We supply small household appliances to wholesalers and assemble them on our own lines. Our customers ask for a slim robot vacuum cleaner to sell as a gift. Its users live in flats with hard floors. They want daily dust, hair, sand and crumbs up to 3 mm gone without getting out a large cleaner. They start it with one press and leave it alone, so it needs no map, app or dock.

It has to pass under sofas and beds, work along walls, turn away from furniture at a light touch and stop before stairs. People will lean on it. They must be able to empty it with one hand and no tools, and to change worn sweeping parts and the battery with a common screwdriver. It charges from any 5 V USB-C supply. It is used indoors at 5 to 40 °C, about once a day. The battery must meet IEC 62133.

| Need | Target or limit |
|---|---|
| Yearly volume | 200,000 |
| Plan size | within a 280 mm square |
| Height | at most 70 mm |
| Mass, empty | at most 0.9 kg |
| Cleaned path | at least 220 mm wide, to within 10 mm of a wall alongside |
| Dust held | at least 0.15 litre, 50 g |
| Travel speed | at least 0.10 m/s |
| Edges crossed | up to 3 mm |
| Touch that turns it away | at most 2 N |
| Power while cleaning | 4.3 W |
| Running time | 1.2 h |
| Full charge | within 8 h |
| Load on top | 100 N anywhere |

---

**What the limits mean in numbers**

Running 1.2 h at 4.3 W takes 5.2 Wh. At the mass limit the robot weighs 8.8 N. A 100 N hand directly above one wheel puts about 104 N on that wheel. Crossing a 3 mm edge is the hardest task for the drive, and 70 mm of height is the hardest limit for the layout.

**Sweep inward, then suck**

A driven roller is the usual alternative, but it is made for carpet, and these floors are hard. Even at a side brush's 0.08 A it would add 0.3 W, and the five motors chosen below already take 4.26 W. So two side brushes feed a plain suction slot, 70 x 12 mm.

The brush axes stand at x ±68, y 68 from the centre, with a radius of 56. They sweep 2 x (68 + 56) = 248 mm, and their tips pass the ends of the slot. The body is 250 mm across.

One motor could turn both brushes, but its crossed band would have to run through the 6 mm between the battery bay's roof and the circuit board. Each brush gets its own motor, geared 30.5 to 1 for 197 rpm without load.

**Laying the fan flat**

A 53 mm impeller on a horizontal axis would need a scroll about 68 mm tall. With 8 mm under the floor that makes 76 mm, over the limit. The scroll therefore lies flat behind the bin, with its motor on top. Under load the fan motor runs at 13,000 x (1 - 1.7/7) = 9,800 rpm.

I plan for 2 L/s, still to be tested. If the whole slot led up into the bin, the air would rise at 2.4 m/s, about the speed at which sand falls. A throat of 40 x 8 mm raises that to 6.4 m/s. A film flap closes it when the fan stops. Air leaves through fifteen slots in the rear slope.

**Three points on the floor**

Two driven wheels, 190 mm apart, and one front caster always stand firm, so there is no suspension. The wheels are 45 mm across.

A rolling drag of 5 % of the weight takes about 5 mN·m a wheel. To lift both wheels over a 3 mm edge, the weight acts on a lever of √(22.5² - 19.5²) = 11.2 mm. That is 8.8 x 11.2 / 2 = 49 mN·m each.

- Three stages of 12 to 35 teeth would stall near 32 mN·m, which is too weak.
- Four stages give 72.4 to 1 and 80 mN·m at stall.

At the rated 25 mN·m the speed is 0.195 x (1 - 25/80) = 0.13 m/s. At stall the last teeth carry 80/8.75 = 9.1 N, about 23 MPa with a form factor of 0.3. Acetal yields at about 60 MPa; the life of the greased teeth has to be tested.

The output gear is one piece with its shaft, which turns in moulded bores. The wheel's centre is only 3 mm outside its bush. At the two flats the 104 N load gives 104 x 2.8 / 25 = 12 MPa. The inner journal takes 104 x 3 / 16.5 = 19 N, which gives 19 x 5.4 / 7.4 = 14 MPa at its root. The shell's wheel arches stand directly on the gear modules, so a load above a wheel goes straight down into its module instead of pulling on the module's screws.

**A lid that opens over a moving bumper**

The bin lifts out at the top, because the fan fills the rear and the battery, caster and brush drives fill the front. The lid hinges at the front, where the bumper's inner edge is in the way. Two goose necks curve round that edge at 12 mm from the hinge pins. With the bumper pushed fully in, its rounded corner reaches 11.8 mm from the pins' axis at the necks' outer faces, which leaves only 0.2 mm. Tolerances can use that up, so the bow has to be widened and tested.

The shut lid presses a foam pad with about 3 N, which holds the bin on its air seals. Two magnets of 2 N each hold the lid down. After the pad's help, about 2.5 N at the finger hood opens it.

**Feeling furniture and stairs**

The bumper slides 3 mm on two round keepers. Its two springs and two switch levers add up to 0.82 + 0.32 = 1.1 N when the switches trip after 1 mm. One guide slot fits closely. The other is 0.5 mm looser on each side, to take up shrinkage and warp.

Three infrared sensors look at the floor. The front one is 30 mm ahead of the trailing caster's contact, and the side ones are 30 mm ahead of the wheels. At full speed that leaves 0.15 s to stop. Just after reversing, while the caster still points forward, the front one has only 14 mm, or 0.07 s at that speed.

**Battery, board and leads**

One protected 18650 cell of 1,800 mAh holds 6.66 Wh. A 1,500 mAh cell would do when new, but at 80 % of its capacity it would last only 1.03 h. Charging at 0.3 A takes 6 h plus the final taper.

A rocker underneath cuts all drives. While it is on, one press of the top button starts the robot. A diode across the rocker leads current from hand-pushed wheels into the cell, so that the chips see no overvoltage. All leads stay on the chassis, the long ones in moulded forks, and none crosses a moving joint. The shell lifts off without unplugging anything.

**Moulding for 200,000 a year**

At this volume nearly every plastic piece is injection moulded.

- Chassis, shell, lid, bumper, wheels and housings are ABS, mostly 1.6 to 2 mm thick and drafted.
- The bin and its cover are clear ABS.
- Gears, keepers and caster fork are acetal, for sliding.
- The caster roller is PA6, and the brush hubs are PP moulded over their nylon tufts.
- The tyres are pressed from natural rubber.
- Seals, fleece, flap and scraper are die-cut.

I keep slides to the pieces that need them: shell, lid, bumper and caster fork. The USB window is open downwards so that the chassis needs none.

Motors, cell, switches, sensors, magnets, pins and screws are bought. The wheel and brush motors are one type. One gear module serves left and right, because its feet lie in its middle plane.

**Assembly and service**

1. Wheel modules are built on the bench. The brush gears go straight into the chassis, which forms their lower case.
2. Modules, fan and board are screwed in from above, and the leads are plugged in.
3. Shell, bin, lid, button and bumper are built as one top. As it is lowered, ramps on the bumper push the switch levers aside.
4. Six screws from below close it. Cell, door and brushes follow from underneath.

The user changes a brush with one screw and the cell with two. The caster pulls out for cleaning.

**Check against the brief**

| Target | Verdict |
|---|---|
| 280 mm square | Met: 250 mm, tufts included. They reach 27 mm past the rim diagonally |
| Height 70 mm | Met: 63 mm over the hood |
| Mass 0.9 kg | Met by estimate: 0.75 kg, or 0.81 kg added up piece by piece |
| Path 220 mm, 10 mm from a wall | Met by the brushes' sweep: 248 mm, and 1 mm with the rim at the wall. The model has no wall sensor; how it stays alongside has to be worked out |
| 0.15 litre, 50 g | Room for about 0.18 litre: 95 x 55 x 38 mm less the inlet's shelf. But 0.15 litre buries the flap 16 mm deep; the inlet must be raised unless tests show that it still opens |
| Crumbs of 3 mm | Pass under the 4 mm lips; pick-up to be tested |
| Speed 0.10 m/s | Met at 3.7 V: 0.13 m/s. To be tested on a nearly empty cell |
| Edges of 3 mm | The drives may give 55 mN·m a wheel where 49 are needed, see below; climb and grip to be tested |
| Touch of 2 N | 1.1 N before friction; to be tested. Missed on obstacles lower than the bumper, see below |
| Power 4.3 W | The drives take 4.26 W. That leaves 0.04 W for board, lamps and sensors; their draw has to be worked out and measured, and the fan slowed if it is more |
| 1.2 h | 6.66 / 4.3 = 1.55 h with a new cell; to be tested. At 80 % of its capacity it still lasts 6.66 x 0.8 / 4.3 = 1.24 h. That is only 3 % over, so it has to be tested aged as well |
| Charge in 8 h | 6 h plus taper; to be tested. With its CC resistors the socket gets the 0.3 A from any 5 V USB-C supply |
| 100 N on top | About 14 MPa in the wheel shaft with the drive at rest, where acetal yields at 60; its bush, the caster, lid, deck, bumper and button to be tested, and the skids, onto which a load at the rear tips it |
| Stairs, one-handed emptying, 5 to 40 °C, IEC 62133 | To be tested |

The controller backs off when the two wheels together draw more than 0.35 A, which is about 36 mN·m each, for 0.3 s. A square 3 mm edge needs 49 mN·m each and a tyre grip of 0.58, so with that limit alone the robot would turn away from it. For those 0.3 s the wheels may therefore draw up to 0.55 A, which gives 25 + 55 x (0.275 - 0.12) / (0.4 - 0.12) = 55 mN·m each. At 49 mN·m they still run at 0.195 x (1 - 49/80) = 0.076 m/s and cover the 11.2 mm of the climb in 0.15 s. This has to be tested, on a nearly empty cell too. The caster meets the edge first: with its 7 mm radius it needs a push of √(7² - 4²) / 4 = 1.4 times its load, which has to be worked out.

Other weak spots, which I accept unless a change is named:

- The wheels come off only after the shell.
- The bumper's lower edge is 30.5 mm up, so only the wheel current finds lower obstacles. They are pushed with 2 x 36 / 22.5 = 3.2 N, and for up to 0.3 s with 2 x 55 / 22.5 = 4.9 N, over the 2 N allowed. The bumper has to reach further down; how far the tufts and the floor's edges let it has to be worked out. Touched that low it tilts in its guides, which bear over only 19 mm, and rubs harder. With a friction of 0.2, a touch 30 mm below them would take 1.1 / (1 - 2 x 0.2 x 30 / 19) = 3.0 N. So longer or lower guides have to be worked out with it, and the 2 N has to be tested at its new lower edge.
- Reversing is blind, and on stairs the robot could fall on someone. To stay on floor it has just crossed, the controller backs at most half as far as it has just driven straight ahead. It then restarts at half speed until the caster trails, which doubles the 0.07 s. The backing rule counts time, so slipping wheels can upset it: if it fails at a real stair, rear drop sensors must be added.
- The stretched tyres stand about 0.5 mm taller than their moulded size. The tufts' preload takes that up.
- If the robot is held and the open lid is forced past its stop, I estimate that the necks yield from about 17 N. A stronger stop must be designed.

The model below still has the short bumper and its short guides, the tight neck bows and the weak lid stop. I release it only once all these are changed, the open points above are worked out and the open tests are passed, among them the climb over a 3 mm edge, the backing rule at a real stair and IEC 62133 with this cell.

design.py (build123d, millimetres) builds the pieces and their assembly, and ends with product, the parts list, where each made piece names the folder of its shop programs. Its other words: bodies: what moves as one, the first standing still; joins: how the copies of a body hold; joints: a tree, each at 0 in the pose drawn; flexible: thin and springy; stops: copies that meet at the end of a range; couples: gears, screws, belts and cables; followers: pushed along until they touch; rolls: how it runs on the floor; springs: their two ends; cables: drawn only; order: each copy with the way it comes from, and how far; show: about six seconds of the product at work; along: threaded on before the wire is fixed; limbs: a latch, tab or flap that bends as part of its piece; yearly: how many are made in a year; spec: the ratings, loads, sizes and flows of such a product; drives: what moves each axis; tools: tool points with their payload. Part 1 of 3:

FILE: design.py
"""Slim round robot vacuum. +y is forward, +x the robot's right, z up."""
from functools import cache
from math import acos, asin, cos, degrees, exp, hypot, pi, radians, sin, sqrt, tan

from build123d import *


SIDES = (-1, 1)  # left, right
WALL, THIN, RIB = 2, 1.6, 1.2
DRAFT, CORE_DRAFT = 1, 0.7
BOSS, PILOT, CLEAR, HEAD_H = 5.5, 2.1, 2.9, 2.15  # for 2.6 tapping screws
PIN, PIN_TIGHT, PIN_FREE = 2, 1.98, 2.15  # steel pins and motor shafts

# Rim, common to shell and bumper
BODY_R, TOP_Z, SKIRT_Z = 125, 58, 30.5
FLARE, SHOULDER_R, HEM = 10, 10, 1.5
OPENING_R = 109.4
SKIRT_END_Y, BUMPER_END_Y = 17, 20.5
EDGE_R = 0.8  # rounds the rim's edges along the lid and at the bumper's gaps

# Lid
LID_R, LID_FRONT_R, LID_STEP_Y, LID_STEP = 109, 104.5, 15, 7
LID_Z = TOP_Z - WALL
SWELL_ROWS = [(-120, 0), (-100, 0.3), (-70, 1.3), (-35, 1.9), (0, 2), (35, 1.8), (65, 0.9), (88, 0.1), (104, 0), (120, 0)]  # y, rise
SWELL_WIDTH = 40
HOOD_R, HOOD_Y, HOOD_Z, HOOD_SLOPE, HOOD_HALF, HOOD_BLEND = 64, -101.5, 63, 7, 25.5, 12
HINGE_Y, HINGE_Z, LID_OPEN = 110.5, 49, 90
NECK_X, NECK_T, NECK_R, NECK_W, KNUCKLE_R, HEEL_R = 23.5, 4, 12, 7, 2.5, 23
NECK_BROAD, NECK_BROAD_END, HEEL_Z = 8, 7.5, 51.8  # the neck is broad from the lid to 7.5 short of its pin
ROOT_AT, ROOT_SIZE, ROOT_Z, ROOT_SLOPE, ROOT_RISE = (26.5, 71.5), (17, 46), 54.6, 70, 2  # the lid thickens behind each neck
MAGNET_AT, MAGNET_D, MAGNET_H, MAGNET_GAP = (40, -88), 8, 3, 0.6  # 2 N each, so that 2.5 N at the hood open the lid
STRIKER_Z = LID_Z - MAGNET_H - MAGNET_GAP - HEAD_H  # seat of the steel screw that a magnet pulls on
FOOT_AT = (76, -58)

# Button
BUTTON_Y, BUTTON_TOP, BUTTON_TRAVEL = 98, 59, 0.6
SHIELD_FRONT, SHIELD_FRONT_R, SHIELD_FLANK_AT, SHIELD_FLANK_R = 11, 48, (11, 9.5), 26
SHIELD_CORNER_R, SHIELD_TIP_R = 5.5, 9
COLLAR_Z, BUTTON_SLACK = 51, 0.4  # the slack under the collar keeps the switch from being held down
FLANGE_Z = COLLAR_Z - BUTTON_SLACK - RIB
LEG_X, LEG_L = 6.5, 5  # two legs stop the button on the board, over two props of the chassis

# Upper shell
DECK_TOP, DECK_R, LIP_Z = 55.5, 110.5, 46.5
DECK_Z = DECK_TOP - WALL
GRIP_Y, GRIP_W, GRIP_L, GRIP_Z = -101, 42, 12, 47.5
POST_R, POST_ANGLES, POST_Z = 102.5, (69, 27, -49), 44  # the six closing screws
WELL_Z, WELL_WALL, WELL_DRAFT, WELL_PLAY = 10.2, 1.8, 3, 0.6
FINGER_X, FINGER_Y, FINGER_W, FINGER_Z = 66, -2, 26, 39

# Bumper's guides
STROKE, SLIDE_PLAY, SLOT_PLAYS = 3, 0.25, (0.25, 0.75)  # the left slot guides, and the wider right one takes up shrinkage and warp
ARM_X, ARM_W, ARM_Y, ARM_Z, ARM_TOP, ARM_R, SHELF_W = 62, 16, 64, 43, 46, 114, 28
KEEPER_Y, KEEPER_D, KEEPER_FLANGE, SPIGOT_D, SPIGOT_H = 75.5, 7, 17, 4.8, 0.8
TOE_X, TOE_W, TOE_Y, TOE_Z, TOE_RAMP = 49.7, 3, 89, 35.5, (3.2, 5)
SPRING_D, SPRING_WIRE, SPRING_COILS, SPRING_FREE, SPRING_FITTED = 5, 0.3, 10, 18, 13
SPRING_Z = (ARM_Z + ARM_TOP) / 2

# Chassis
BASE_Z, BASE_R, TUB_R, TUB_KNEE_Z, TUB_TOP, LEDGE_R = 8, 109, 117, 20, 41, 122.2
FLOOR_Z = BASE_Z + WALL
SLOT_Y, SLOT_W, SLOT_L, SLOT_R, NOZZLE_Z = 25, 70, 12, 3, 4
RAMPS_X, RAMP_L = (-30, -10, 10, 30), 8
SCRAPER_W, SCRAPER_H, SCRAPER_T, SCRAPER_Y, SCRAPER_RIB_Z = 72, 7.7, 0.5, 16, 5  # 0.1 N/mm at its edge, so it folds back over a step
BAY_Y, BAY_W, BAY_L, BAY_Z, DOOR_SCREW_X, DOOR_SEAT_Z = 55, 92, 22, 30.2, 41, 12.2
NOOK_W, NOOK_END_Y, NOOK_Z = 20, 83, 24  # beside the bay, for the cell's plug and the slack of its lead
NOOK_X = (BAY_W - NOOK_W) / 2
CELL_SOCKET_AT, CELL_SOCKET_SIZE = (NOOK_X, 73), (8, 5, 9)
CELL_D, CELL_L, CELL_Z = 18.6, 68, 19.5  # protected 18650
PAD_SIZE, PAD_R = (50, 10, 2), 1
ROCKER_AT, ROCKER_Z, ROCKER_CUT, ROCKER_THROW = (-39.5, 77), 13.2, (19, 12.7), 20  # 21 x 15 panel rocker
USB_ANGLE, USB_Z, USB_SCREWS = 241, 25, [(104.5, -5), (104.5, 5)]
SENSORS = [(0, 107.5, 0), (-103.5, 20, 0), (103.5, 20, 180)]  # x, y, turn; all lie outside the brushes' sweep
SENSOR_Z, SENSOR_SIZE, SENSOR_SCREW = 17, (10.2, 5.8, 7), 9  # TCRT5000
VENTS, VENT_PITCH, VENT_R, VENT_SIZE = 15, 2.5, 110, (8, 3.2)
SKID_AT, SKID_Z = (46, -84), 6
LABEL_Y, LABEL_SIZE = -35, (56, 32, 0.3)
FORKS, FORK_GAP = [(56.5, 5, 36), (56.5, -22, 36), (88, 33, 34)], 2.8  # cable forks: x, y, top

# 300-size motor and the gears
MOTOR_D, MOTOR_L, MOTOR_PILOT, MOTOR_HOLES, MOTOR_SHAFT, TAG_AT, TAG_H = 24.4, 12.2, 6.4, 16, 8, 8, 2
MODULE, SHIFT, BACKLASH = 0.5, 0.35, 0.1
PINION_N, GEAR_N, BRUSH_N = 12, 35, 43
GEAR_FACE, GEAR_L, FIRST_GEAR, GEAR_STEP, END_PLAY = 2.6, 6.4, 3.2, 3.4, 0.2
STAGE = MODULE * (PINION_N + GEAR_N) / 2
PIN_L, PIN_BOSS = 12, 4.2
JOURNAL, SHAFT_D, SHAFT_FLATS, SHAFT_PLAY, COLLAR_D, COLLAR_H, DRIVE_L = 4.1, 7, 5.4, 0.2, 9, 1.2, 5

# Wheel modules; heights within a module count from its motor's face
WHEEL_X, WHEEL_Y, WHEEL_R, WHEEL_W, RIM_R = 95, -10, 22.5, 12, 18.5
TREADS, TREAD_DEPTH, STRETCH, BEAD_H, BEAD_W = 24, 1, 0.7, 1, 2
MODULE_X, CASE_R, CASE_H, CASE_NOSE = 67.5, 12.2, 18.4, 4.5
AXLE = 4 * STAGE
CASE_SCREWS = (-8, AXLE + 13)
CASE_EARS, COVER_EAR, NOSE_EAR, NOSE_END = (17.5, AXLE + 6.8), 5.5, AXLE + 22, AXLE + 27
EAR_W, EAR_T, EAR_REACH, GUSSET_H = 9, 2.8, 6.5, 18
ARCH_X, ARCH_L, ARCH_Z = (MODULE_X + CASE_H + THIN / 2, WHEEL_X + WHEEL_W / 2 + 2.5), 2 * WHEEL_R + 4.4, WHEEL_R + CASE_R  # the walls round a wheel, and where they meet
WHEEL_WEB_Z = 2.2
WHEEL_SHAFT_END = WHEEL_X + WHEEL_WEB_Z - MODULE_X

# Side brushes
BRUSH_X, BRUSH_Y, BRUSH_R, TUFTS = 68, 68, 56, 3
TUFT_TURN = 360 / BRUSH_N
TUFT_ROOT_R, TUFT_ROOT_Z, TUFT_SLOPE, TUFT_ROOT_W, TUFT_T, TUFT_TIP_W, STRANDS = 5.8, 8, 12, 3, 1.2, 11, 7
HUB_Z, HUB_TOP, HUB_R, HUB_SEAT_Z, BRUSH_SHAFT_Z = 5, 9.4, 10.4, 7.2, 8.8
HUB_PARTING = TUFT_ROOT_Z - (HUB_R - TUFT_ROOT_R) * tan(radians(TUFT_SLOPE))
BRUSH_MOTOR_Z, BRUSH_CASE_R, CUP_D = 30.5, 13.5, 11.6
CUP_Z = BRUSH_SHAFT_Z + DRIVE_L + END_PLAY
BRUSH_AXLE = 2 * STAGE + MODULE * (PINION_N + BRUSH_N) / 2
BRUSH_SCREWS = [(-15.3, 0), (25, -15.3), (25, 15.3)]  # from the motor, along and across the train

# Caster
CASTER_Y, TRAIL, ROLLER_R, ROLLER_W, CASTER_WELL_R, CASTER_Z, CASTER_TOP = 85, 8, 7, 11, 16.5, 19, 33
STEM_D, THRUST_D, FORK_R, FORK_Z, FORK_T, CHEEK_X = 4, 6, 14, 16.7, 1.8, 7
STEM_TOP, STEM_BARB_D, STEM_BARB_W, STEM_SLIT = CASTER_TOP + 3, 4.8, 2.6, (1.3, 10)

# Fan and air way
FAN_Y, FAN_Z, FAN_COVER_Z, EYE_D = -79, 22, 36, 24
IMPELLER_R, BLADES, BLADE_H, DISC_Z = 26.5, 9, 8, 32.4
SCROLL = [((-1.5, 0), 30, 0, -180), ((3, 0), 34.5, 180, -90), ((3, -5.5), 40, 90, -90)]  # from the tongue on: centre, inside radius, start, arc
OUTLET_X, OUTLET_BACK_X, OUTLET_Y = SCROLL[2][0][0] + SCROLL[2][1], 16, -13  # the outlet's two walls, and where its floor ends
APRON_R, PLENUM_X, PLENUM_Y = 114.5, (-37, 44), -86  # the room over the vents, which the fan's plate roofs
FAN_SCREWS = [(-28.9, -19.2), (-29.9, 19), (44.1, 9.5)]
PORT_Y, PORT_W, PORT_L, PORT_BARS = -30, 42, 9, 8
DUCT_Y, DUCT_W, DUCT_L, DUCT_Z = -58.5, 45, 67, 20.6
SEAL_W, SEAL_T, DUCT_SEAL_T, COVER_SEAL_T = 3, 3, 2, 2

# Bin
BIN_Y, BIN_W, BIN_L, BIN_R, BIN_Z, BIN_TOP, BIN_WALL = -0.5, 97, 75, 6, 12, 52, 1.5
STEP_Y, STEP_Z, CHIMNEY_Z = -21, FAN_Z + THIN + 2, 28
THROAT_Y, THROAT, SHELF_Y = 23.5, (40, 8), 35.5  # 2 L/s rise through the throat at 6.4 m/s
FILTER_Y, FILTER_R, FRAME_T, FELT_T, FELT_MORE, FILTER_KEY = -22.5, 0.6, 3.6, 2, 0.7, 2.4
FILTER_T = FRAME_T + FELT_T
FILTER_H = BIN_TOP - STEP_Z - BIN_WALL
BIN_COVER_Z, LEDGE_Z, LEDGE_OUT, LATCH_W, BARB = 53.3, 43, 1, 11, 0.6
FLAP_SIZE, FLAP_Y, FLAP_ROOT = (43, 17, 0.05), 26.8, 4.5
FLAP_WINDOW = (37, 3, 0.8, FLAP_ROOT - 1.5)  # width, length, corner, y: it leaves two straps as a hinge, which 35 Pa bend by 60 degrees
BIN_PAD_SIZE = (22, 56, 4.5)  # twice as large as the two seals that it presses the bin onto

# Seals of soft foam, 2.5 kPa at a third: the opening's width, length and corner, then thickness and land
DUCT_SEAL = (DUCT_W - 1, DUCT_L - 1, 4.5, DUCT_SEAL_T, 3.2)
PORT_SEAL = (PORT_W, PORT_L, SLOT_R, SEAL_T, SEAL_W)
INLET_SEAL = (THROAT[0] + 0.6, THROAT[1] + 0.6, SLOT_R, SEAL_T, SEAL_W)

# Main board
BOARD_Z, BOARD_T, BOARD_W, BOARD_REAR, BOARD_FRONT, TONGUE_W, TONGUE_Y = 38, 1.6, 92, 44, 85, 20, 104
BOARD_TOP = BOARD_Z + BOARD_T
BOARD_SCREWS = [(side * x, y) for x, y in ((31, 49), (22, 79)) for side in SIDES]
TACT_SIZE, TACT_H, TACT_TRAVEL = (6, 6, 3.5), 5, 0.9  # 6 x 6 tactile switch; it closes at 0.3, and its silicone plunger gives the rest
MICRO_AT, MICRO_SIZE, MICRO_PITCH, MICRO_ROW_Y, MICRO_HOLE = (36, 81.25), (12.8, 6.5, 5.8), 5.08, 75.8, 1.2  # ultra-subminiature microswitch, angled pins
LEVER_PIVOT, LEVER_L, LEVER_FREE = (30.5, 85), 20, 15  # it trips after 1 mm of the bumper's stroke, and its tip swings on past the body's end
MICRO_PINS = [(MICRO_AT[0] + k * MICRO_PITCH, MICRO_ROW_Y) for k in (-1, 0, 1)]
SOCKET_H, SOCKET_PITCH = 6, 2
SOCKETS = {  # JST PH: x, y, turn, poles
    "left brush": (-42, 49.5, 90, 2), "left wheel": (-42, 57.5, 90, 2), "left sensor": (-42, 67.5, 90, 3),
    "right brush": (42, 49.5, 90, 2), "right wheel": (42, 57.5, 90, 2), "right sensor": (42, 67.5, 90, 3),
    "usb": (-34, 57.5, 90, 2), "rocker": (-34, 67.5, 90, 2), "fan": (34, 57.5, 90, 2), "cell": (34, 67.5, 90, 3),
    "front sensor": (11, 80, 0, 3),
}

POSTS = [(side * POST_R * cos(radians(a)), POST_R * sin(radians(a))) for a in POST_ANGLES for side in SIDES]
UP = (Align.CENTER, Align.CENTER, Align.MIN)


# ---------------------------------------------------------------- drafted features

def lean(height, angle=DRAFT):
    return abs(height) * tan(radians(angle))


def drafted(outline, root, tip, angle=DRAFT):
    """An outline raised or hung from level root, narrowing towards level tip."""
    with BuildPart() as feature:
        way = 1 if tip > root else -1
        extrude(outline, amount=abs(tip - root), dir=(0, 0, way))
        draft([face for face in feature.faces() if abs(face.normal_at().Z) < 0.5], Plane((0, 0, 0), z_dir=(0, 0, way)), angle)
    return feature.part.moved(Pos(0, 0, root))


def block(x, y, root, tip, w, l, r=0, angle=DRAFT):
    """A drafted pad, rib or pocket that is w by l at its tip, with corners r."""
    more = lean(tip - root, angle)
    with BuildSketch() as outline, Locations((x, y)):
        if not r:
            Rectangle(w + 2 * more, l + 2 * more)
        elif 2 * r < min(w, l):
            RectangleRounded(w + 2 * more, l + 2 * more, r + more)
        else:
            SlotOverall(max(w, l) + 2 * more, min(w, l) + 2 * more, rotation=0 if w > l else 90)
    return drafted(outline.sketch, root, tip, angle)


def post(x, y, root, tip, d, angle=CORE_DRAFT):
    """A drafted boss or cored hole that is d across at its tip."""
    radii = [d / 2 + lean(tip - root, angle), d / 2]
    return Solid.make_cone(*(radii if tip > root else radii[::-1]), abs(tip - root), Plane((x, y, min(root, tip))))


def bore(x, y, z0, z1, d):
    return Solid.make_cylinder(d / 2, abs(z1 - z0), Plane((x, y, min(z0, z1))))


def taper(x, y, root, tip, d):
    """A drafted journal or bore that is d across at its middle."""
    return post(x, y, root, tip, d - lean(tip - root, CORE_DRAFT))


def pilot(x, y, mouth, end, d=PILOT):
    """A cored hole with its lead-in chamfer: a short seat is straight, a deep one drafted."""
    hole = taper(x, y, mouth, end, d) if abs(end - mouth) > 3.5 else bore(x, y, mouth, end, d)
    return [hole, post(x, y, mouth, mouth + (0.5 if end > mouth else -0.5), d - 0.3, 45)]


def turned(points, rounds=(), arc=360):
    """A profile of (r, z) revolved about z; rounds are (corner's number, radius)."""
    with BuildPart() as feature:
        with BuildSketch(Plane.XZ) as profile:
            Polygon(*points, align=None)
            for corner, radius in rounds:
                fillet(profile.vertices().sort_by_distance((*points[corner], 0))[0], radius)
        revolve(axis=Axis.Z, revolution_arc=arc)
    return feature.part


def cut(*tools):
    add(list(tools), mode=Mode.SUBTRACT)


# ---------------------------------------------------------------- places

def wheel_module(side):
    """Origin on the motor's face, x along the gear train, z outboard."""
    return Plane((side * MODULE_X, WHEEL_Y - AXLE, WHEEL_R), (0, 1, 0), (side, 0, 0)).location


def brush_drive(side):
    """Origin on the motor's face, x along the gear train, z down."""
    return Plane((side * BRUSH_X, BRUSH_Y - BRUSH_AXLE, BRUSH_MOTOR_Z), (0, 1, 0), (0, 0, -1)).location


def point(place, *local):
    return tuple((place * Pos(*local)).position)


def gear_level(stage):
    return FIRST_GEAR + (stage - 1) * GEAR_STEP


def pin_level(stage):
    return 1 + (stage - 1) * 3


def module_screws(side):
    ears = [(x, -EAR_REACH) for x in CASE_EARS] + [(COVER_EAR, CASE_H + THIN + EAR_REACH), (NOSE_EAR, CASE_H - EAR_REACH)]
    return [point(wheel_module(side), x, 0, z)[:2] for x, z in ears]


def brush_screws(side):
    return [point(brush_drive(side), *at)[:2] for at in BRUSH_SCREWS]


SENSOR_PLACES = [Pos(x, y) * Rot(0, 0, turn) for x, y, turn in SENSORS]
USB_PLACE = Rot(0, 0, USB_ANGLE)
USB_BOARD_Z = USB_Z - 3.2
FAN_MOTOR = Pos(0, FAN_Y, FAN_COVER_Z + THIN) * Rot(180, 0, 0)
BIN_TOP_W, BIN_TOP_L, BIN_TOP_R = (size + k * lean(BIN_TOP - BIN_Z) for size, k in ((BIN_W, 2), (BIN_L, 2), (BIN_R, 1)))
COVER_WINDOWS = [(BIN_TOP_W - 2 * SEAL_W, abs(wall - bar), (wall + bar) / 2)
                 for wall, bar in ((end * (BIN_TOP_L / 2 - SEAL_W), FILTER_Y - BIN_Y + end * FILTER_T / 2) for end in SIDES)]

# ---------------------------------------------------------------- the outside

def rim_body(inset, foot=SKIRT_Z):
    """The flared, round-shouldered drum of shell and bumper, inset from its outer face."""
    r, top = BODY_R - inset, TOP_Z - inset
    corner = r - lean(top - SKIRT_Z - HEM, FLARE)
    return turned([(0, foot), (r, foot), (r, SKIRT_Z + HEM), (corner, top), (0, top)], [(3, SHOULDER_R - inset)])


def behind_skirt_end():
    return block(0, SKIRT_END_Y - 100 - lean(40, CORE_DRAFT), SKIRT_Z - 5, SKIRT_Z + 35, 300, 200, angle=CORE_DRAFT)


def ahead_of_bumper_end():
    return block(0, BUMPER_END_Y + 100 + lean(40, CORE_DRAFT), SKIRT_Z - 5, SKIRT_Z + 35, 300, 200, angle=CORE_DRAFT)


def rim_edges(rim, end_y):
    """The outer edges of a rim: round its opening, and down its two ends."""
    skin = rim_body(0).shell()
    outer = [(edge, edge @ 0.5) for edge in rim.edges() if skin.distance_to(edge @ 0.5) < 0.01]
    return [edge for edge, at in outer if at.Z > SKIRT_Z + 0.1 and (abs(at.Y - end_y) < 1 or hypot(at.X, at.Y) < OPENING_R + 0.5)]


def shield(more=0):
    """The button's outline about its stem, larger all round by more."""
    with BuildSketch() as outline:
        with Locations((0, SHIELD_FRONT - SHIELD_FRONT_R)):
            Circle(SHIELD_FRONT_R + more)
        for side in SIDES:
            with Locations((side * SHIELD_FLANK_AT[0], SHIELD_FLANK_AT[1])):
                Circle(SHIELD_FLANK_R + more, mode=Mode.INTERSECT)
        fillet(outline.vertices().sort_by(Axis.Y)[1:], SHIELD_CORNER_R + more)
        fillet(outline.vertices().sort_by(Axis.Y)[0], SHIELD_TIP_R + more)
    return outline.sketch


def button_shaft(more, root, tip):
    return drafted(shield(more), root, tip, CORE_DRAFT).moved(Pos(0, BUTTON_Y))


def hood():
    """The arched finger hood at the lid's rear, which sinks into the top towards the front."""
    sag = HOOD_R - sqrt(HOOD_R ** 2 - 34 ** 2)
    with BuildPart() as body:
        with BuildSketch(Plane((0, HOOD_Y, HOOD_Z), (1, 0, 0), (0, -1, tan(radians(HOOD_SLOPE)))).offset(12)):
            with BuildLine():
                ThreePointArc((-34, -sag), (0, 0), (34, -sag))
                Line((34, -sag), (-34, -sag))
            make_face()
        extrude(amount=-55)
    return body.part


@cache
def crown():
    """All that lies under the lid's top face: a soft swell, and the hood blended into it."""
    with BuildPart() as body:
        for y, rise in SWELL_ROWS:
            with BuildSketch(Plane.XZ.offset(-y)):
                with BuildLine():
                    top = Spline([(x, TOP_Z + rise * exp(-(x / SWELL_WIDTH) ** 2)) for x in range(-120, 121, 20)])
                    Polyline(top @ 1, (120, 40), (-120, 40), top @ 0)
                make_face()
        loft()
        add(hood())
        fillet(body.edges().sort_by_distance((0, HOOD_Y + HOOD_HALF, TOP_Z))[0], HOOD_BLEND)
    return body.part


def neck_blade(side, thickness=NECK_T):
    """The drafted slab that a hinge's goose neck is cut from; a thicker one grows outboard."""
    return block(side * (NECK_X + (thickness - NECK_T) / 2), HINGE_Y - 5, LID_Z + 1, LID_Z - 30, thickness - 2 * lean(31, CORE_DRAFT), 40, angle=CORE_DRAFT)


def neck_bow(end):
    """The bow of a goose neck about its pin, from the lid to end short of the pin."""
    outer, up = NECK_R + NECK_W, LID_Z + 0.6 - HINGE_Z
    with BuildSketch() as bow:
        Circle(outer)
        Polygon((0, 0), (0, up), (-outer - lean(up), up), (-outer, 0), align=None)
        Circle(NECK_R, mode=Mode.SUBTRACT)
        Polygon((-HEEL_R, up), (-HEEL_R, -HEEL_R), (-end, -HEEL_R), (-end, up), align=None, mode=Mode.INTERSECT)
    return bow.sketch


def goose_neck():
    """The hinge's side view about its pin: bow, web and closed eye. The heel meets the deck when the lid is upright."""
    heel, web = HEEL_Z - HINGE_Z, (NECK_R + 1) / sqrt(2)
    with BuildSketch() as neck:
        add(neck_bow(1))
        Polygon((0, 0), (-web, -web), (-heel, 1 - NECK_R - NECK_W), (-heel, -HEEL_R), (0.8, -HEEL_R), (1.1, TUB_TOP + 1 - HINGE_Z), (KNUCKLE_R - 0.5, 0), align=None)
        fillet(neck.vertices().sort_by_distance((-NECK_R / sqrt(2), -NECK_R / sqrt(2), 0))[0], WALL)
        Circle(KNUCKLE_R)
        Circle(PIN_FREE / 2, mode=Mode.SUBTRACT)
    return neck.sketch


def neck_channel():
    """Cores the neck from its outer side, so that it leaves no sink in the lid's gloss."""
    inner, outer, up = NECK_R + THIN, NECK_R + NECK_W - THIN, ROOT_Z - 0.3 - HINGE_Z
    with BuildSketch() as channel:
        Circle(outer)
        Circle(inner, mode=Mode.SUBTRACT)
        Polygon((-HEEL_R, up), (-HEEL_R, -HEEL_R), (-NECK_BROAD_END - THIN, -HEEL_R), (-NECK_BROAD_END - THIN, up), align=None, mode=Mode.INTERSECT)
    return channel.sketch


def neck_root(side, root, tip, more=0):
    """The gentle pad that spreads a neck's load into the lid, larger all round by more."""
    w, l = (size + 2 * more for size in ROOT_SIZE)
    return block(side * ROOT_AT[0], ROOT_AT[1], root, tip, w, l, w / 2, ROOT_SLOPE)


def make_lid():
    step_x = sqrt(LID_R ** 2 - LID_STEP_Y ** 2)
    front_y = LID_STEP_Y + LID_STEP
    front_x = sqrt(LID_FRONT_R ** 2 - front_y ** 2)
    hood_y = -sqrt(LID_R ** 2 - HOOD_HALF ** 2)
    with BuildPart() as lid:
        with BuildSketch(Plane.XY.offset(LID_Z - WALL)):
            with BuildLine():
                ThreePointArc((front_x, front_y), (0, LID_FRONT_R), (-front_x, front_y))
                ThreePointArc((-HOOD_HALF, hood_y), (0, HOOD_Y), (HOOD_HALF, hood_y))
                for side in SIDES:
                    Line((side * front_x, front_y), (side * step_x, LID_STEP_Y))
                    ThreePointArc((side * step_x, LID_STEP_Y), (side * LID_R, 0), (side * HOOD_HALF, hood_y))
            make_face()
            with Locations((0, BUTTON_Y)):
                add(shield(0.8), mode=Mode.SUBTRACT)
        extrude(amount=12)
        add(crown(), mode=Mode.INTERSECT)
        with BuildPart(mode=Mode.SUBTRACT):  # the room under it, less two pads that run out towards the rear
            add(crown().moved(Pos(0, 0, -WALL)))
            cut(*[neck_root(side, TOP_Z, ROOT_Z).rotate(Axis((0, ROOT_AT[1] + ROOT_SIZE[1] / 2, ROOT_Z), (1, 0, 0)), -ROOT_RISE) for side in SIDES])
        for side in SIDES:  # goose necks, feet and magnet cups
            hinge = Plane((side * NECK_X, HINGE_Y, HINGE_Z), (0, 1, 0), (1, 0, 0))
            for outline, thickness in ((goose_neck(), NECK_T), (neck_bow(NECK_BROAD_END), NECK_BROAD)):
                with BuildPart():
                    with BuildSketch(hinge):
                        add(outline)
                    extrude(amount=NECK_BROAD, both=True)
                    add(neck_blade(side, thickness), mode=Mode.INTERSECT)
            with BuildSketch(hinge.offset(side * (THIN - NECK_T / 2))):
                add(neck_channel())
            extrude(amount=side * NECK_BROAD, mode=Mode.SUBTRACT)
            x, y = side * MAGNET_AT[0], MAGNET_AT[1]
            add([post(side * FOOT_AT[0], FOOT_AT[1], LID_Z + 1, DECK_TOP, 3), post(x, y, LID_Z + 1, LID_Z - MAGNET_H, MAGNET_D + 2 * RIB)])
            cut(*pilot(x, y, LID_Z - MAGNET_H, LID_Z, MAGNET_D + 0.1))
    return lid.part


def make_button():
    foot, stem = FLANGE_Z, BOARD_TOP + TACT_H
    with BuildPart() as button:
        add(drafted(shield(), foot, BUTTON_TOP, CORE_DRAFT))
        fillet(button.edges().group_by(Axis.Z)[-1], 1.5)
        with BuildSketch(Plane.XY.offset(foot)):  # flange under the shell's collar
            add(shield(1.4))
        extrude(amount=RIB)
        cut(drafted(shield(-THIN + 0.1), foot, BUTTON_TOP - THIN, CORE_DRAFT))
        add([block(0, 0, BUTTON_TOP - THIN, stem, w, l, angle=CORE_DRAFT) for w, l in ((2 * LEG_X, 1), (1, 4.5))])  # cross stem
        add([block(side * LEG_X, 0, BUTTON_TOP - THIN, BOARD_TOP + BUTTON_TRAVEL, RIB, LEG_L, angle=CORE_DRAFT) for side in SIDES])  # stop legs
    return button.part


def well_body(more, root, tip):
    """The bin well's room, larger all round by more."""
    more += WELL_PLAY + lean(tip - WELL_Z, WELL_DRAFT) * (1 if tip > WELL_Z else -1)
    return block(0, BIN_Y, root, tip, BIN_W + 2 * more, BIN_L + 2 * more, BIN_R + more, WELL_DRAFT)


def well_notch():
    return block(0, BIN_Y - BIN_L / 2 - 1, WELL_Z - 3, FAN_Z + THIN + 0.4, DUCT_W + 7.6, 8, angle=3)


def deck_notches():
    """Ways for the lid's necks."""
    rear, broad = HINGE_Y - NECK_R - NECK_W - 0.8, NECK_R + NECK_W - NECK_BROAD_END + 1.3
    return [block(side * (NECK_X + (w - NECK_T) / 2), rear + l / 2, DECK_TOP + 1, LIP_Z, w + 0.4, l, angle=CORE_DRAFT) for side in SIDES for w, l in ((NECK_T, 25), (NECK_BROAD, broad))]


def flange_gap():
    """Breaks the deck's front edge where the button's flange passes."""
    return block(0, HINGE_Y - 1, LIP_Z - 1, COLLAR_Z, 31, 12)


def make_shell():
    with BuildPart() as shell:
        with BuildPart() as skirt:  # the rear half's rim and skirt
            add(rim_body(0))
            cut(rim_body(WALL))
            add(turned([(OPENING_R - 1, DECK_Z), (OPENING_R + WALL, DECK_Z), (OPENING_R + WALL + 0.1, LID_Z + 0.5), (OPENING_R - 1, LID_Z + 0.5)]))
            cut(post(0, 0, TOP_Z + 1, DECK_TOP, 2 * OPENING_R, 3))
            add(behind_skirt_end(), mode=Mode.INTERSECT)
            fillet(rim_edges(skirt, SKIRT_END_Y), EDGE_R)
        with BuildPart():  # the deck's front edge, turned down under the bumper
            add(turned([(DECK_R - WALL - 1, DECK_Z), (DECK_R - WALL, DECK_Z), (DECK_R - WALL + 0.15, LIP_Z), (DECK_R + 0.15, LIP_Z), (DECK_R, DECK_TOP), (DECK_R - WALL - 1, DECK_TOP)]))
            cut(behind_skirt_end())
        add(bore(0, 0, DECK_Z, DECK_TOP, 2 * (DECK_R - WALL)))
        # finger pocket under the lid's hood
        add(block(0, GRIP_Y, DECK_Z, GRIP_Z - THIN, GRIP_W + 2 * THIN, GRIP_L + 2 * THIN, GRIP_L / 2 + THIN, 3))
        cut(block(0, GRIP_Y, DECK_TOP, GRIP_Z, GRIP_W, GRIP_L, GRIP_L / 2, 3))
        # bin well with two finger cut-outs
        finger_l = FINGER_X - BIN_W / 2 + 8
        add(well_body(WELL_WALL, DECK_Z, WELL_Z))
        add([block(side * (FINGER_X - finger_l / 2), FINGER_Y, DECK_Z, FINGER_Z - WELL_WALL, finger_l + 2 * WELL_WALL, FINGER_W + 2 * WELL_WALL, 5 + WELL_WALL, 2) for side in SIDES])
        cut(well_body(0, DECK_TOP + 1, WELL_Z), well_notch())
        cut(*[block(side * (FINGER_X - finger_l / 2), FINGER_Y, DECK_TOP + 1, FINGER_Z, finger_l, FINGER_W, 5, 2) for side in SIDES])
        # wheel arches, which stand on the wheel modules and back them
        for side in SIDES:
            x, w = side * sum(ARCH_X) / 2, ARCH_X[1] - ARCH_X[0]
            add(block(x, WHEEL_Y, DECK_Z, ARCH_Z, w + RIB, ARCH_L + RIB, 1.5, CORE_DRAFT))
            cut(block(x, WHEEL_Y, ARCH_Z, DECK_Z, w - RIB - 0.5, ARCH_L - RIB - 0.5, 0.5, CORE_DRAFT))
            add([block(side * (ARCH_X[0] - 4), WHEEL_Y + dy, DECK_Z, ARCH_Z, 8, RIB, angle=CORE_DRAFT) for dy in (-16, 0)])
        # hollows for the lid's pads, and ribs from the seats of its heels to its pins
        for side in SIDES:
            add(neck_root(side, DECK_Z, HEEL_Z, 0.6))
            with BuildPart():
                add([block(side * (NECK_X + dx), HINGE_Y - 20, DECK_Z, LIP_Z, THIN, 40, angle=CORE_DRAFT) for dx in (-NECK_T / 2 - 1.1, NECK_BROAD - NECK_T / 2 + 1.1)])
                add(block(side * (NECK_X + NECK_BROAD + 1.2), POSTS[0][1], DECK_Z, LIP_Z, 4, RIB, angle=CORE_DRAFT))
                add(bore(0, 0, LIP_Z, DECK_Z, 2 * DECK_R - WALL), mode=Mode.INTERSECT)
            cut(neck_root(side, DECK_TOP + 0.1, ROOT_Z - 0.4, 0.3))
        # button collar and hinge lugs
        add(button_shaft(1.9, DECK_TOP, COLLAR_Z))
        cut(button_shaft(0.35, COLLAR_Z, DECK_TOP + 1), flange_gap())
        for side in SIDES:
            with BuildPart():
                with BuildSketch(Plane((side * NECK_X, HINGE_Y, HINGE_Z), (0, 1, 0), (1, 0, 0))):
                    Circle(KNUCKLE_R)
                    Polygon((0, KNUCKLE_R), (-6, KNUCKLE_R), (-6, -KNUCKLE_R), (KNUCKLE_R + 0.05, -KNUCKLE_R), (KNUCKLE_R, 0), align=None)
                extrude(amount=PIN_L, both=True)
                add(block(side * (NECK_X - 0.5), HINGE_Y, LIP_Z, DECK_Z, PIN_L - 0.2, 20), mode=Mode.INTERSECT)
                cut(bore(0, 0, LIP_Z, DECK_Z, 2 * DECK_R - WALL))
        with Locations((0, HINGE_Y, HINGE_Z)):
            for side in SIDES:
                with Locations((side * NECK_X, 0, 0)):
                    Cylinder(PIN_TIGHT / 2, PIN_L + 2, rotation=(0, 90, 0), mode=Mode.SUBTRACT)
        # bumper guides and spring pockets
        guide_z, pocket_y = ARM_TOP + SLIDE_PLAY, ARM_Y - SPRING_FITTED
        for side in SIDES:
            x = side * ARM_X
            add([post(x, KEEPER_Y, DECK_Z, guide_z, KEEPER_D + 0.4), block(x, KEEPER_Y - 1, DECK_Z, guide_z, RIB, 19)])
            add([block(x, KEEPER_Y + dy, DECK_Z, guide_z, ARM_W, RIB) for dy in (-6, 6)])
            add(block(x, pocket_y - 0.9, DECK_Z, SPRING_Z - 3, SPRING_D + 3.6, THIN))
            add([block(x + dx * (SPRING_D / 2 + 1.1), pocket_y + 3, DECK_Z, SPRING_Z - 3, RIB, 8) for dx in SIDES])
            add(block(x, pocket_y + 3, DECK_Z, SPRING_Z + SPRING_D / 2 + 0.2, RIB, 8))
            cut(post(x, KEEPER_Y, guide_z, guide_z + SPIGOT_H + 0.2, SPIGOT_D + 0.05, 3), *pilot(x, KEEPER_Y, guide_z + SPIGOT_H + 0.2, DECK_Z + 0.5))
        # bosses of the closing screws and of the magnets' striker screws
        add([post(x, y, DECK_Z, POST_Z, BOSS) for x, y in POSTS])
        cut(*[hole for x, y in POSTS for hole in pilot(x, y, POST_Z, DECK_Z)])
        for side in SIDES:
            x, y = side * MAGNET_AT[0], MAGNET_AT[1]
            add([post(x, y, DECK_Z, STRIKER_Z - THIN, MAGNET_D + 4 + 2 * THIN), post(x, y, STRIKER_Z - THIN, STRIKER_Z - 10, BOSS)])
            cut(post(x, y, DECK_TOP, STRIKER_Z, MAGNET_D + 4), *pilot(x, y, STRIKER_Z, STRIKER_Z - 8.7))
        cut(*deck_notches())
    return shell.part


def make_bumper():
    with BuildPart() as bumper:
        add(rim_body(0))
        cut(rim_body(WALL))
        add(ahead_of_bumper_end(), mode=Mode.INTERSECT)
        cut(bore(0, 0, LID_Z - 1, TOP_Z, 2 * OPENING_R))
        fillet(rim_edges(bumper, BUMPER_END_Y), EDGE_R)
        with BuildPart():  # two shelves that carry the arms
            with BuildSketch(Plane.XY.offset(ARM_TOP)), Locations(*[(side * ARM_X, TOE_Y + 1) for side in SIDES]):
                Rectangle(SHELF_W, 40, align=(Align.CENTER, Align.MIN))
            extrude(amount=-THIN)
            add(rim_body(WALL / 2), mode=Mode.INTERSECT)
        with BuildSketch(Plane.XY.offset(DECK_Z)), Locations((0, BUTTON_Y + STROKE)):  # notch for the button
            add(shield(0.7))
        extrude(amount=6, mode=Mode.SUBTRACT)
        for side, play in zip(SIDES, SLOT_PLAYS):  # arm with guide slot, spring peg and switch toe
            x, reach = side * ARM_X, SHELF_W / 2
            with BuildSketch(Plane.XY.offset(ARM_Z)):
                with Locations((x, ARM_Y + 20)):
                    Rectangle(ARM_W, 40)
                with Locations((x - side * reach / 2, TOE_Y + 3.5)):
                    Rectangle(reach, 7)
                Circle(ARM_R, mode=Mode.INTERSECT)
                with Locations((x, KEEPER_Y + STROKE / 2)):
                    RectangleRounded(KEEPER_D + 2 * play, KEEPER_D + STROKE, 2, mode=Mode.SUBTRACT)
            extrude(amount=ARM_TOP - ARM_Z)
            with Locations((x, ARM_Y - 4, SPRING_Z)):
                Box(2.6, 8, ARM_TOP - ARM_Z)
            with BuildPart():  # the toe's ramp pushes the switch's lever aside as the top is lowered
                add(block(side * TOE_X, TOE_Y + 3, ARM_Z, TOE_Z, TOE_W, 6 - 2 * lean(ARM_Z - TOE_Z, CORE_DRAFT), angle=CORE_DRAFT))
                with BuildSketch(Plane.YZ):
                    Polygon((TOE_Y, TOE_Z), (TOE_Y + TOE_RAMP[0], TOE_Z), (TOE_Y, TOE_Z + TOE_RAMP[1]), align=None)
                extrude(amount=ARM_X, both=True, mode=Mode.SUBTRACT)
    return bumper.part


def make_bumper_keeper():
    """A round bush on a spigot. It stands in the arm's slot as guide and stop, and keeps the arm up."""
    depth = ARM_TOP - ARM_Z + 2 * SLIDE_PLAY
    with BuildPart() as keeper:
        add([post(0, 0, -depth, 0, KEEPER_D - 0.08), post(0, 0, -depth, -depth - 1.5, KEEPER_FLANGE), post(0, 0, 0, SPIGOT_H, SPIGOT_D - 0.1, 3)])
        cut(post(0, 0, SPIGOT_H, -depth - 1.5, CLEAR))
    return keeper.part


def make_bumper_spring():
    with BuildPart() as spring:
        Cylinder(SPRING_D / 2, SPRING_FITTED, align=UP)
        Cylinder(SPRING_D / 2 - SPRING_WIRE, SPRING_FITTED, align=UP, mode=Mode.SUBTRACT)
    return spring.part


# ---------------------------------------------------------------- chassis

def tub(inset, top=TUB_TOP):
    """The chassis' bowl, inset from its outer face."""
    knee = TUB_KNEE_Z + 0.3 * inset
    return turned([(0, BASE_Z + inset), (BASE_R - 0.53 * inset, BASE_Z + inset), (TUB_R - inset, knee), (TUB_R - inset + lean(top - knee), top), (0, top)], [(1, 4 - inset), (2, 6 - inset)])


def underside_rooms(more=0):
    """Battery bay with its nook, rocker recess, caster well, brush cups and screw wells, larger all round by more."""
    root = BASE_Z + 1 if more == THIN else BASE_Z - 1
    return [block(0, BAY_Y, root, BAY_Z + more, BAY_W + 2 * more, BAY_L + 2 * more, 3 + more),
            block(NOOK_X, NOOK_END_Y - 12, root, NOOK_Z + more, NOOK_W + 2 * (more + lean(BAY_Z - NOOK_Z)), 24 + 2 * more, 3 + more),
            block(*ROCKER_AT, root, ROCKER_Z + more, 23 + 2 * more, 17 + 2 * more, 1 + more),
            post(0, CASTER_Y, root, CASTER_Z + more, 2 * (CASTER_WELL_R + more), DRAFT),
            *[post(side * BRUSH_X, BRUSH_Y, root, top + more, d + 2 * more, DRAFT) for side in SIDES for top, d in ((CUP_Z, CUP_D), (HUB_TOP + 0.8, 2 * HUB_R + 1.8))],
            *[post(x, y, root, POST_Z - THIN + more, 5.8 + 2 * more) for x, y in POSTS]]


def slope_openings():
    """Exhaust slots and the drop sensors' windows."""
    vents = [block(VENT_R, 0, TUB_KNEE_Z, BASE_Z - 1, *VENT_SIZE, VENT_SIZE[1] / 2).moved(Rot(0, 0, 270 + (k - VENTS // 2) * VENT_PITCH)) for k in range(VENTS)]
    windows = [block(0, 0, SENSOR_Z + 1, BASE_Z - 1, SENSOR_SIZE[0] + 0.3, SENSOR_SIZE[1] + 0.3).moved(place) for place in SENSOR_PLACES]
    return vents + windows


def usb_window():
    """Clears the shell of a USB-C socket; open downwards, so that the mould needs no slide."""
    return block(TUB_R + 1, 0, BASE_Z, USB_Z + 2, 7, 10.4, 0.6).moved(USB_PLACE)


def make_chassis():
    case_top = BRUSH_MOTOR_Z - THIN
    bosses = [(x, y, WHEEL_R - EAR_T / 2) for side in SIDES for x, y in module_screws(side)]
    bosses += [(x, y, case_top) for side in SIDES for x, y in brush_screws(side)]
    bosses += [(x, y + FAN_Y, FAN_Z) for x, y in FAN_SCREWS] + [(x, y, BOARD_Z) for x, y in BOARD_SCREWS[2:]]
    bosses += [point(place, SENSOR_SCREW, 0, SENSOR_Z) for place in SENSOR_PLACES] + [point(USB_PLACE, *at, USB_BOARD_Z) for at in USB_SCREWS]
    fence_x, fence_y, fence_z = ARCH_X[1], ARCH_L / 2, ARCH_Z - 0.3
    with BuildPart() as chassis:
        add(tub(0, SKIRT_Z))
        add(post(0, 0, SKIRT_Z, TUB_TOP, 2 * (TUB_R + lean(SKIRT_Z - TUB_KNEE_Z) - lean(TUB_TOP - SKIRT_Z, CORE_DRAFT))))
        with BuildSketch(Plane.XY.offset(SKIRT_Z)):  # ledge that closes the skirt from below
            Circle(LEDGE_R)
            with Locations((0, SKIRT_END_Y - 0.5)):
                Rectangle(300, 300, align=(Align.CENTER, Align.MIN), mode=Mode.SUBTRACT)
        extrude(amount=WALL)
        cut(tub(WALL))
        with BuildPart():  # all that stands on the floor
            add(block(0, DUCT_Y, FLOOR_Z, DUCT_Z, DUCT_W + 2 * THIN, DUCT_L + 2 * THIN, 5 + THIN, CORE_DRAFT))
            for side, x in zip(SIDES, PLENUM_X):  # walls of the exhaust's room, and plugs for the notch in the bin well
                add(block(x, PLENUM_Y - 15, FLOOR_Z, FAN_Z - 0.2, RIB, 30 + RIB, angle=CORE_DRAFT))
                add([block((x + side * (DUCT_W / 2 + start)) / 2, PLENUM_Y, FLOOR_Z, top, abs(x) - DUCT_W / 2 - start, RIB, angle=CORE_DRAFT) for start, top in ((0, DUCT_Z - 1), (3.2, FAN_Z - 0.2))])
                add(block(side * (DUCT_W / 2 + 2.4), BIN_Y - BIN_L / 2 - 1.7, FLOOR_Z, DUCT_Z - 1, 2.2, THIN, angle=CORE_DRAFT))
            cut(block(0, DUCT_Y, DUCT_Z, FLOOR_Z, DUCT_W - 0.2, DUCT_L - 0.2, 4.9, CORE_DRAFT))
            for side in SIDES:
                x, y = side * BRUSH_X, BRUSH_Y - BRUSH_AXLE / 2
                add(block(x, y, FLOOR_Z, case_top, 2 * BRUSH_CASE_R, BRUSH_AXLE + 2 * BRUSH_CASE_R, BRUSH_CASE_R, CORE_DRAFT))
                cut(block(x, y, case_top, FLOOR_Z, 2 * BRUSH_CASE_R - 3.2, BRUSH_AXLE + 2 * BRUSH_CASE_R - 3.2, BRUSH_CASE_R, CORE_DRAFT))
            features = underside_rooms(THIN) + [post(x, y, FLOOR_Z, top, BOSS) for x, y, top in bosses]
            features += [post(x, y, BAY_Z + 1, BOARD_Z, BOSS) for x, y in BOARD_SCREWS[:2]]
            features += [post(x, y, POST_Z - 1, POST_Z + 1.2, 8.4) for x, y in POSTS]
            features += [block(0, 0, FLOOR_Z, SENSOR_Z, SENSOR_SIZE[0] + 3.4, SENSOR_SIZE[1] + 3.4, 1).moved(place) for place in SENSOR_PLACES]
            features += [block(side * LEG_X, BUTTON_Y, CASTER_Z + 1, BOARD_Z, THIN, LEG_L + 1, angle=CORE_DRAFT) for side in SIDES]
            features += [post(0, CASTER_Y, CASTER_Z + 1, CASTER_TOP, STEM_D + 3.6), block(TUB_R - 2.5, 0, FLOOR_Z, USB_BOARD_Z, 3.6, 14).moved(USB_PLACE)]
            for side in SIDES:
                # wheel fence, brush bush, gear pin bosses, bin rests and cable forks
                features.append(block(side * fence_x, WHEEL_Y, FLOOR_Z, fence_z, RIB, 2 * fence_y, angle=CORE_DRAFT))
                features += [block(side * (fence_x - 7), WHEEL_Y + end * fence_y, FLOOR_Z, fence_z, 16, RIB, angle=CORE_DRAFT) for end in SIDES]
                features.append(post(side * BRUSH_X, BRUSH_Y, CUP_Z + 1, BRUSH_MOTOR_Z - gear_level(3) - GEAR_FACE - COLLAR_H - END_PLAY, SHAFT_D + 3.4))
                features += [post(*point(brush_drive(side), k * STAGE, 0, 0)[:2], FLOOR_Z, BRUSH_MOTOR_Z - gear_level(k) - GEAR_L - END_PLAY, PIN_BOSS) for k in (1, 2)]
                features += [block(side * (BIN_W / 2 - 5), y, FLOOR_Z, BIN_Z, RIB, 10) for y in (STEP_Y + 8, SLOT_Y)]
                features += [block(side * x, y, FLOOR_Z, top, FORK_GAP + 4, RIB, angle=CORE_DRAFT) for x, y, top in FORKS]
            add(features)
            add(tub(WALL / 2, TOP_Z), mode=Mode.INTERSECT)
        cut(*underside_rooms(), *slope_openings(), usb_window())
        # suction lips with their ramps, scraper rib, skids and the battery door's bosses
        lip_y = SLOT_Y + SLOT_L / 2 + THIN
        with BuildPart():
            add([block(x, lip_y + RAMP_L / 2 - 0.5, BASE_Z, NOZZLE_Z, RIB, RAMP_L + 1) for x in RAMPS_X])
            with BuildSketch(Plane.YZ):
                Polygon((lip_y - 2, NOZZLE_Z), (lip_y, NOZZLE_Z), (lip_y + RAMP_L, BASE_Z), (lip_y - 2, BASE_Z), align=None)
            extrude(amount=SLOT_W, both=True, mode=Mode.INTERSECT)
        add([block(0, SLOT_Y, BASE_Z, NOZZLE_Z, SLOT_W + 2 * THIN, SLOT_L + 2 * THIN, SLOT_R + THIN),
             block(0, SCRAPER_Y - SCRAPER_T / 2 - RIB / 2 - 0.03, BASE_Z, SCRAPER_RIB_Z, SCRAPER_W, RIB, angle=CORE_DRAFT),
             *[block(side * SKID_AT[0], SKID_AT[1], BASE_Z, SKID_Z, THIN, 14, THIN / 2) for side in SIDES],
             *[post(side * DOOR_SCREW_X, BAY_Y, BAY_Z, DOOR_SEAT_Z, BOSS) for side in SIDES]])
        holes = [block(0, SLOT_Y, NOZZLE_Z, BASE_Z, SLOT_W, SLOT_L, SLOT_R, CORE_DRAFT), block(0, THROAT_Y, BASE_Z, FLOOR_Z, *THROAT, SLOT_R, 8),
                 block(0, LABEL_Y, BASE_Z, BASE_Z + LABEL_SIZE[2], *LABEL_SIZE[:2], 2, 10),
                 block(*CELL_SOCKET_AT, NOOK_Z + WALL, NOOK_Z - 0.1, CELL_SOCKET_SIZE[0] + 0.2, CELL_SOCKET_SIZE[1] + 0.2),
                 block(*ROCKER_AT, ROCKER_Z - 0.1, ROCKER_Z + WALL, ROCKER_CUT[0] + 0.2, ROCKER_CUT[1] + 0.2),
                 taper(0, CASTER_Y, CASTER_Z, CASTER_TOP, STEM_D + SHAFT_PLAY), post(0, CASTER_Y, CASTER_Z, CASTER_Z + 0.4, STEM_D, 45)]
        for x, y, top in bosses:
            tall = top - FLOOR_Z > 13
            holes += pilot(x, y, top, top - 7.5 if tall else min(top - 7.5, FLOOR_Z + 0.5)) + [post(x, y, BASE_Z, top - 8.7, 2.8)] * tall
        for x, y in BOARD_SCREWS[:2]:
            holes += pilot(x, y, BOARD_Z, BAY_Z + 0.9)
        for x, y in POSTS:
            holes += [bore(x, y, POST_Z - WALL, POST_Z + 1, CLEAR), post(x, y, POST_Z + 1.2, POST_Z, BOSS + 0.3, 10)]
        for side in SIDES:
            holes.append(block(side * WHEEL_X, WHEEL_Y, FLOOR_Z + 1, BASE_Z, WHEEL_W + 2.4, 41, 1.5))
            holes += pilot(side * BRUSH_X, BRUSH_Y, BRUSH_MOTOR_Z - gear_level(3) - GEAR_FACE - COLLAR_H - END_PLAY, CUP_Z, SHAFT_D + SHAFT_PLAY)
            for k in (1, 2):
                x, y, seat = point(brush_drive(side), k * STAGE, 0, pin_level(k) + PIN_L)
                holes += pilot(x, y, BRUSH_MOTOR_Z - gear_level(k) - GEAR_L - END_PLAY, seat, PIN_TIGHT) + [post(x, y, BASE_Z, seat - RIB, 2)]
            holes += pilot(side * DOOR_SCREW_X, BAY_Y, DOOR_SEAT_Z, DOOR_SEAT_Z + 7.5) + [post(side * DOOR_SCREW_X, BAY_Y, BAY_Z + THIN, DOOR_SEAT_Z + 8.7, 2.8)]
            holes += [block(side * x, y, top, top - 8, FORK_GAP, 4) for x, y, top in FORKS]
        cut(*holes)
    return chassis.part


def make_battery_door():
    inside = BASE_Z + THIN
    with BuildPart() as door:
        with BuildSketch(Plane.XY.offset(BASE_Z)):
            RectangleRounded(BAY_W, BAY_L, 3)
            with Locations((NOOK_X, 0)):
                RectangleRounded(NOOK_W, NOOK_END_Y - BAY_Y, 3, align=(Align.CENTER, Align.MIN))
        extrude(amount=THIN)
        add([block(x, 0, inside, CELL_Z - 5, RIB, BAY_L - 3) for x in (-22, 0, 22)])
        with Locations((0, 0, CELL_Z)):
            Cylinder(CELL_D / 2, CELL_L, rotation=(0, 90, 0), mode=Mode.SUBTRACT)
        for side in SIDES:
            x = side * DOOR_SCREW_X
            add([block(side * (CELL_L / 2 + 0.9), 0, inside, CELL_Z - 4, RIB, 10), post(x, 0, inside, DOOR_SEAT_Z, 8.4)])
            cut(post(x, 0, BASE_Z, DOOR_SEAT_Z - THIN, 5.6), bore(x, 0, BASE_Z, DOOR_SEAT_Z, CLEAR))
    return door.part


def sheet(w, l, thickness):
    with BuildPart() as blank:
        with BuildSketch():
            RectangleRounded(w, l, PAD_R)
        extrude(amount=thickness)
    return blank.part


def make_scraper():
    return sheet(SCRAPER_W, SCRAPER_H, SCRAPER_T)

def make_cell_pad():
    return sheet(*PAD_SIZE)


# ---------------------------------------------------------------- gears

@cache
def teeth(count, shift):
    """Outline of a 20 degree involute spur gear, with a tooth on +x."""
    pitch, pressure = MODULE * count / 2, radians(20)
    base, root, tip = pitch * cos(pressure), pitch + MODULE * (shift - 1.25), pitch + MODULE * (shift + 1)
    thickness = MODULE * (pi / 2 + 2 * shift * tan(pressure)) - BACKLASH / 2

    def flank(r, hand):
        slope = acos(min(base / r, 1))
        a = hand * (thickness / (2 * pitch) + tan(pressure) - pressure - tan(slope) + slope)
        return r * cos(a), r * sin(a)

    with BuildSketch() as tooth:
        with BuildLine():
            for hand in SIDES:
                ThreePointArc(*[flank(r, hand) for r in (base, (base + tip) / 2, tip)])
            Line(flank(tip, -1), flank(tip, 1))
            Polyline(flank(base, 1), flank(root - 0.3, 1), flank(root - 0.3, -1), flank(base, -1))
        make_face()
    with BuildSketch() as outline:
        Circle(root)
        with PolarLocations(0, count):
            add(tooth.sketch)
    return outline.sketch


def make_pinion():
    with BuildPart() as pinion:
        extrude(teeth(PINION_N, SHIFT), amount=GEAR_FACE + 2, dir=(0, 0, 1))
        cut(bore(0, 0, 0, GEAR_FACE + 2, PIN_TIGHT), post(0, 0, 0, 0.3, PIN_TIGHT, 45))
    return pinion.part


def make_compound_gear():
    with BuildPart() as gear:
        extrude(teeth(GEAR_N, -SHIFT), amount=GEAR_FACE, dir=(0, 0, 1))
        extrude(teeth(PINION_N, SHIFT), amount=GEAR_L, dir=(0, 0, 1))
        cut(bore(0, 0, 0, GEAR_L, PIN_FREE), post(0, 0, 0, 0.3, PIN_FREE, 45))
    return gear.part


def double_flat(root, tip, more=0):
    """The shaft end with two flats that drives a wheel or brush."""
    with BuildPart() as end:
        add(post(0, 0, root, tip, SHAFT_D - 0.3 + more))
        add(block(0, 0, root, tip, 10, SHAFT_FLATS + more, angle=CORE_DRAFT), mode=Mode.INTERSECT)
    return end.part


def output_gear(count, end):
    """Last gear of a train, in one with its shaft."""
    with BuildPart() as gear:
        extrude(teeth(count, -SHIFT), amount=GEAR_FACE, dir=(0, 0, 1))
        collar = GEAR_FACE + COLLAR_H
        add([post(0, 0, 0, -2 * GEAR_STEP, JOURNAL), post(0, 0, GEAR_FACE, collar, COLLAR_D, 10), taper(0, 0, collar, end - DRIVE_L, SHAFT_D), double_flat(end - DRIVE_L, end)])
        chamfer(gear.edges().group_by(Axis.Z)[0], 0.3)
        cut(taper(0, 0, end, collar, PILOT - 0.05), post(0, 0, -2 * GEAR_STEP, GEAR_FACE, 1.8))
    return gear.part


def make_wheel_gear():
    return output_gear(GEAR_N, WHEEL_SHAFT_END - gear_level(4))


def make_brush_gear():
    return output_gear(BRUSH_N, BRUSH_MOTOR_Z - BRUSH_SHAFT_Z - gear_level(3))


def motor_seat(z0, z1):
    """Pilot hole and two M2 clearance holes for the face of a 300-size motor."""
    return [bore(0, 0, z0, z1, MOTOR_PILOT + 0.1)] + [bore(0, side * MOTOR_HOLES / 2, z0, z1, 2.3) for side in SIDES]


def train_bosses(stages, axle, pin_hole):
    """Bosses and holes on the motor's side of a gear train."""
    tops = [(k * STAGE, gear_level(k) - END_PLAY) for k in range(1, stages)]
    journal_top = gear_level(stages - 1) - 0.5
    bosses = [post(x, 0, THIN, top, PIN_BOSS) for x, top in tops] + [post(axle, 0, THIN, journal_top, JOURNAL + 3)]
    holes = [*motor_seat(0, THIN), *pilot(axle, 0, journal_top, journal_top - 3.2, JOURNAL + SHAFT_PLAY + 0.05), post(axle, 0, 0, journal_top - 4.4, JOURNAL)]
    for k, (x, top) in enumerate(tops, 1):
        holes += pilot(x, 0, top, pin_level(k) - 0.1 * (pin_hole > PIN), pin_hole) + ([post(x, 0, 0, pin_level(k) - RIB, 2)] if k > 1 else [])
    return bosses, holes


# ---------------------------------------------------------------- wheel module

def case_body(inset):
    r = CASE_R - inset - lean(CASE_H - inset)
    return block((AXLE + CASE_NOSE) / 2, 0, CASE_H, inset, AXLE + CASE_NOSE + 2 * r, 2 * r, r)


def ear(x, root, way):
    """A slotted foot between two gussets, in the module's middle plane, so that one module serves left and right."""
    screw, tip = root + way * EAR_REACH, root + way * (EAR_REACH + 4)
    with BuildPart() as foot:
        add([block(x + side * (EAR_W - RIB) / 2, 0, root, tip, RIB, GUSSET_H + 1, angle=CORE_DRAFT) for side in SIDES])
        with BuildSketch(Plane.YZ.offset(x)):
            Polygon((-GUSSET_H / 2, root), (GUSSET_H / 2, root), (2, tip), (-2, tip), align=None)
        extrude(amount=EAR_W, both=True, mode=Mode.INTERSECT)
        add(block(x, 0, root, tip, EAR_W - RIB, EAR_T - 2 * lean(5, CORE_DRAFT), angle=CORE_DRAFT))
        cut(block(x, 0, tip, screw, CLEAR + 0.1, 4))
        with Locations((x, 0, screw)):
            Cylinder(CLEAR / 2, 4, rotation=(90, 0, 0), mode=Mode.SUBTRACT)
    return foot.part


def make_gear_case():
    bosses, holes = train_bosses(4, AXLE, PIN_TIGHT)
    with BuildPart() as case:
        add(case_body(0))
        cut(case_body(THIN))
        for x, outward in zip(CASE_SCREWS, SIDES):
            bosses += [post(x, 0, THIN, CASE_H, BOSS), block(x + outward * 1.4, 0, THIN, CASE_H, 2.8, BOSS - 0.2, angle=CORE_DRAFT)]
            holes += pilot(x, 0, CASE_H, CASE_H - 7.5) + [post(x, 0, 0, CASE_H - 8.7, 2.8)]
        add(bosses + [ear(x, 0, -1) for x in CASE_EARS])
        cut(*holes)
    return case.part
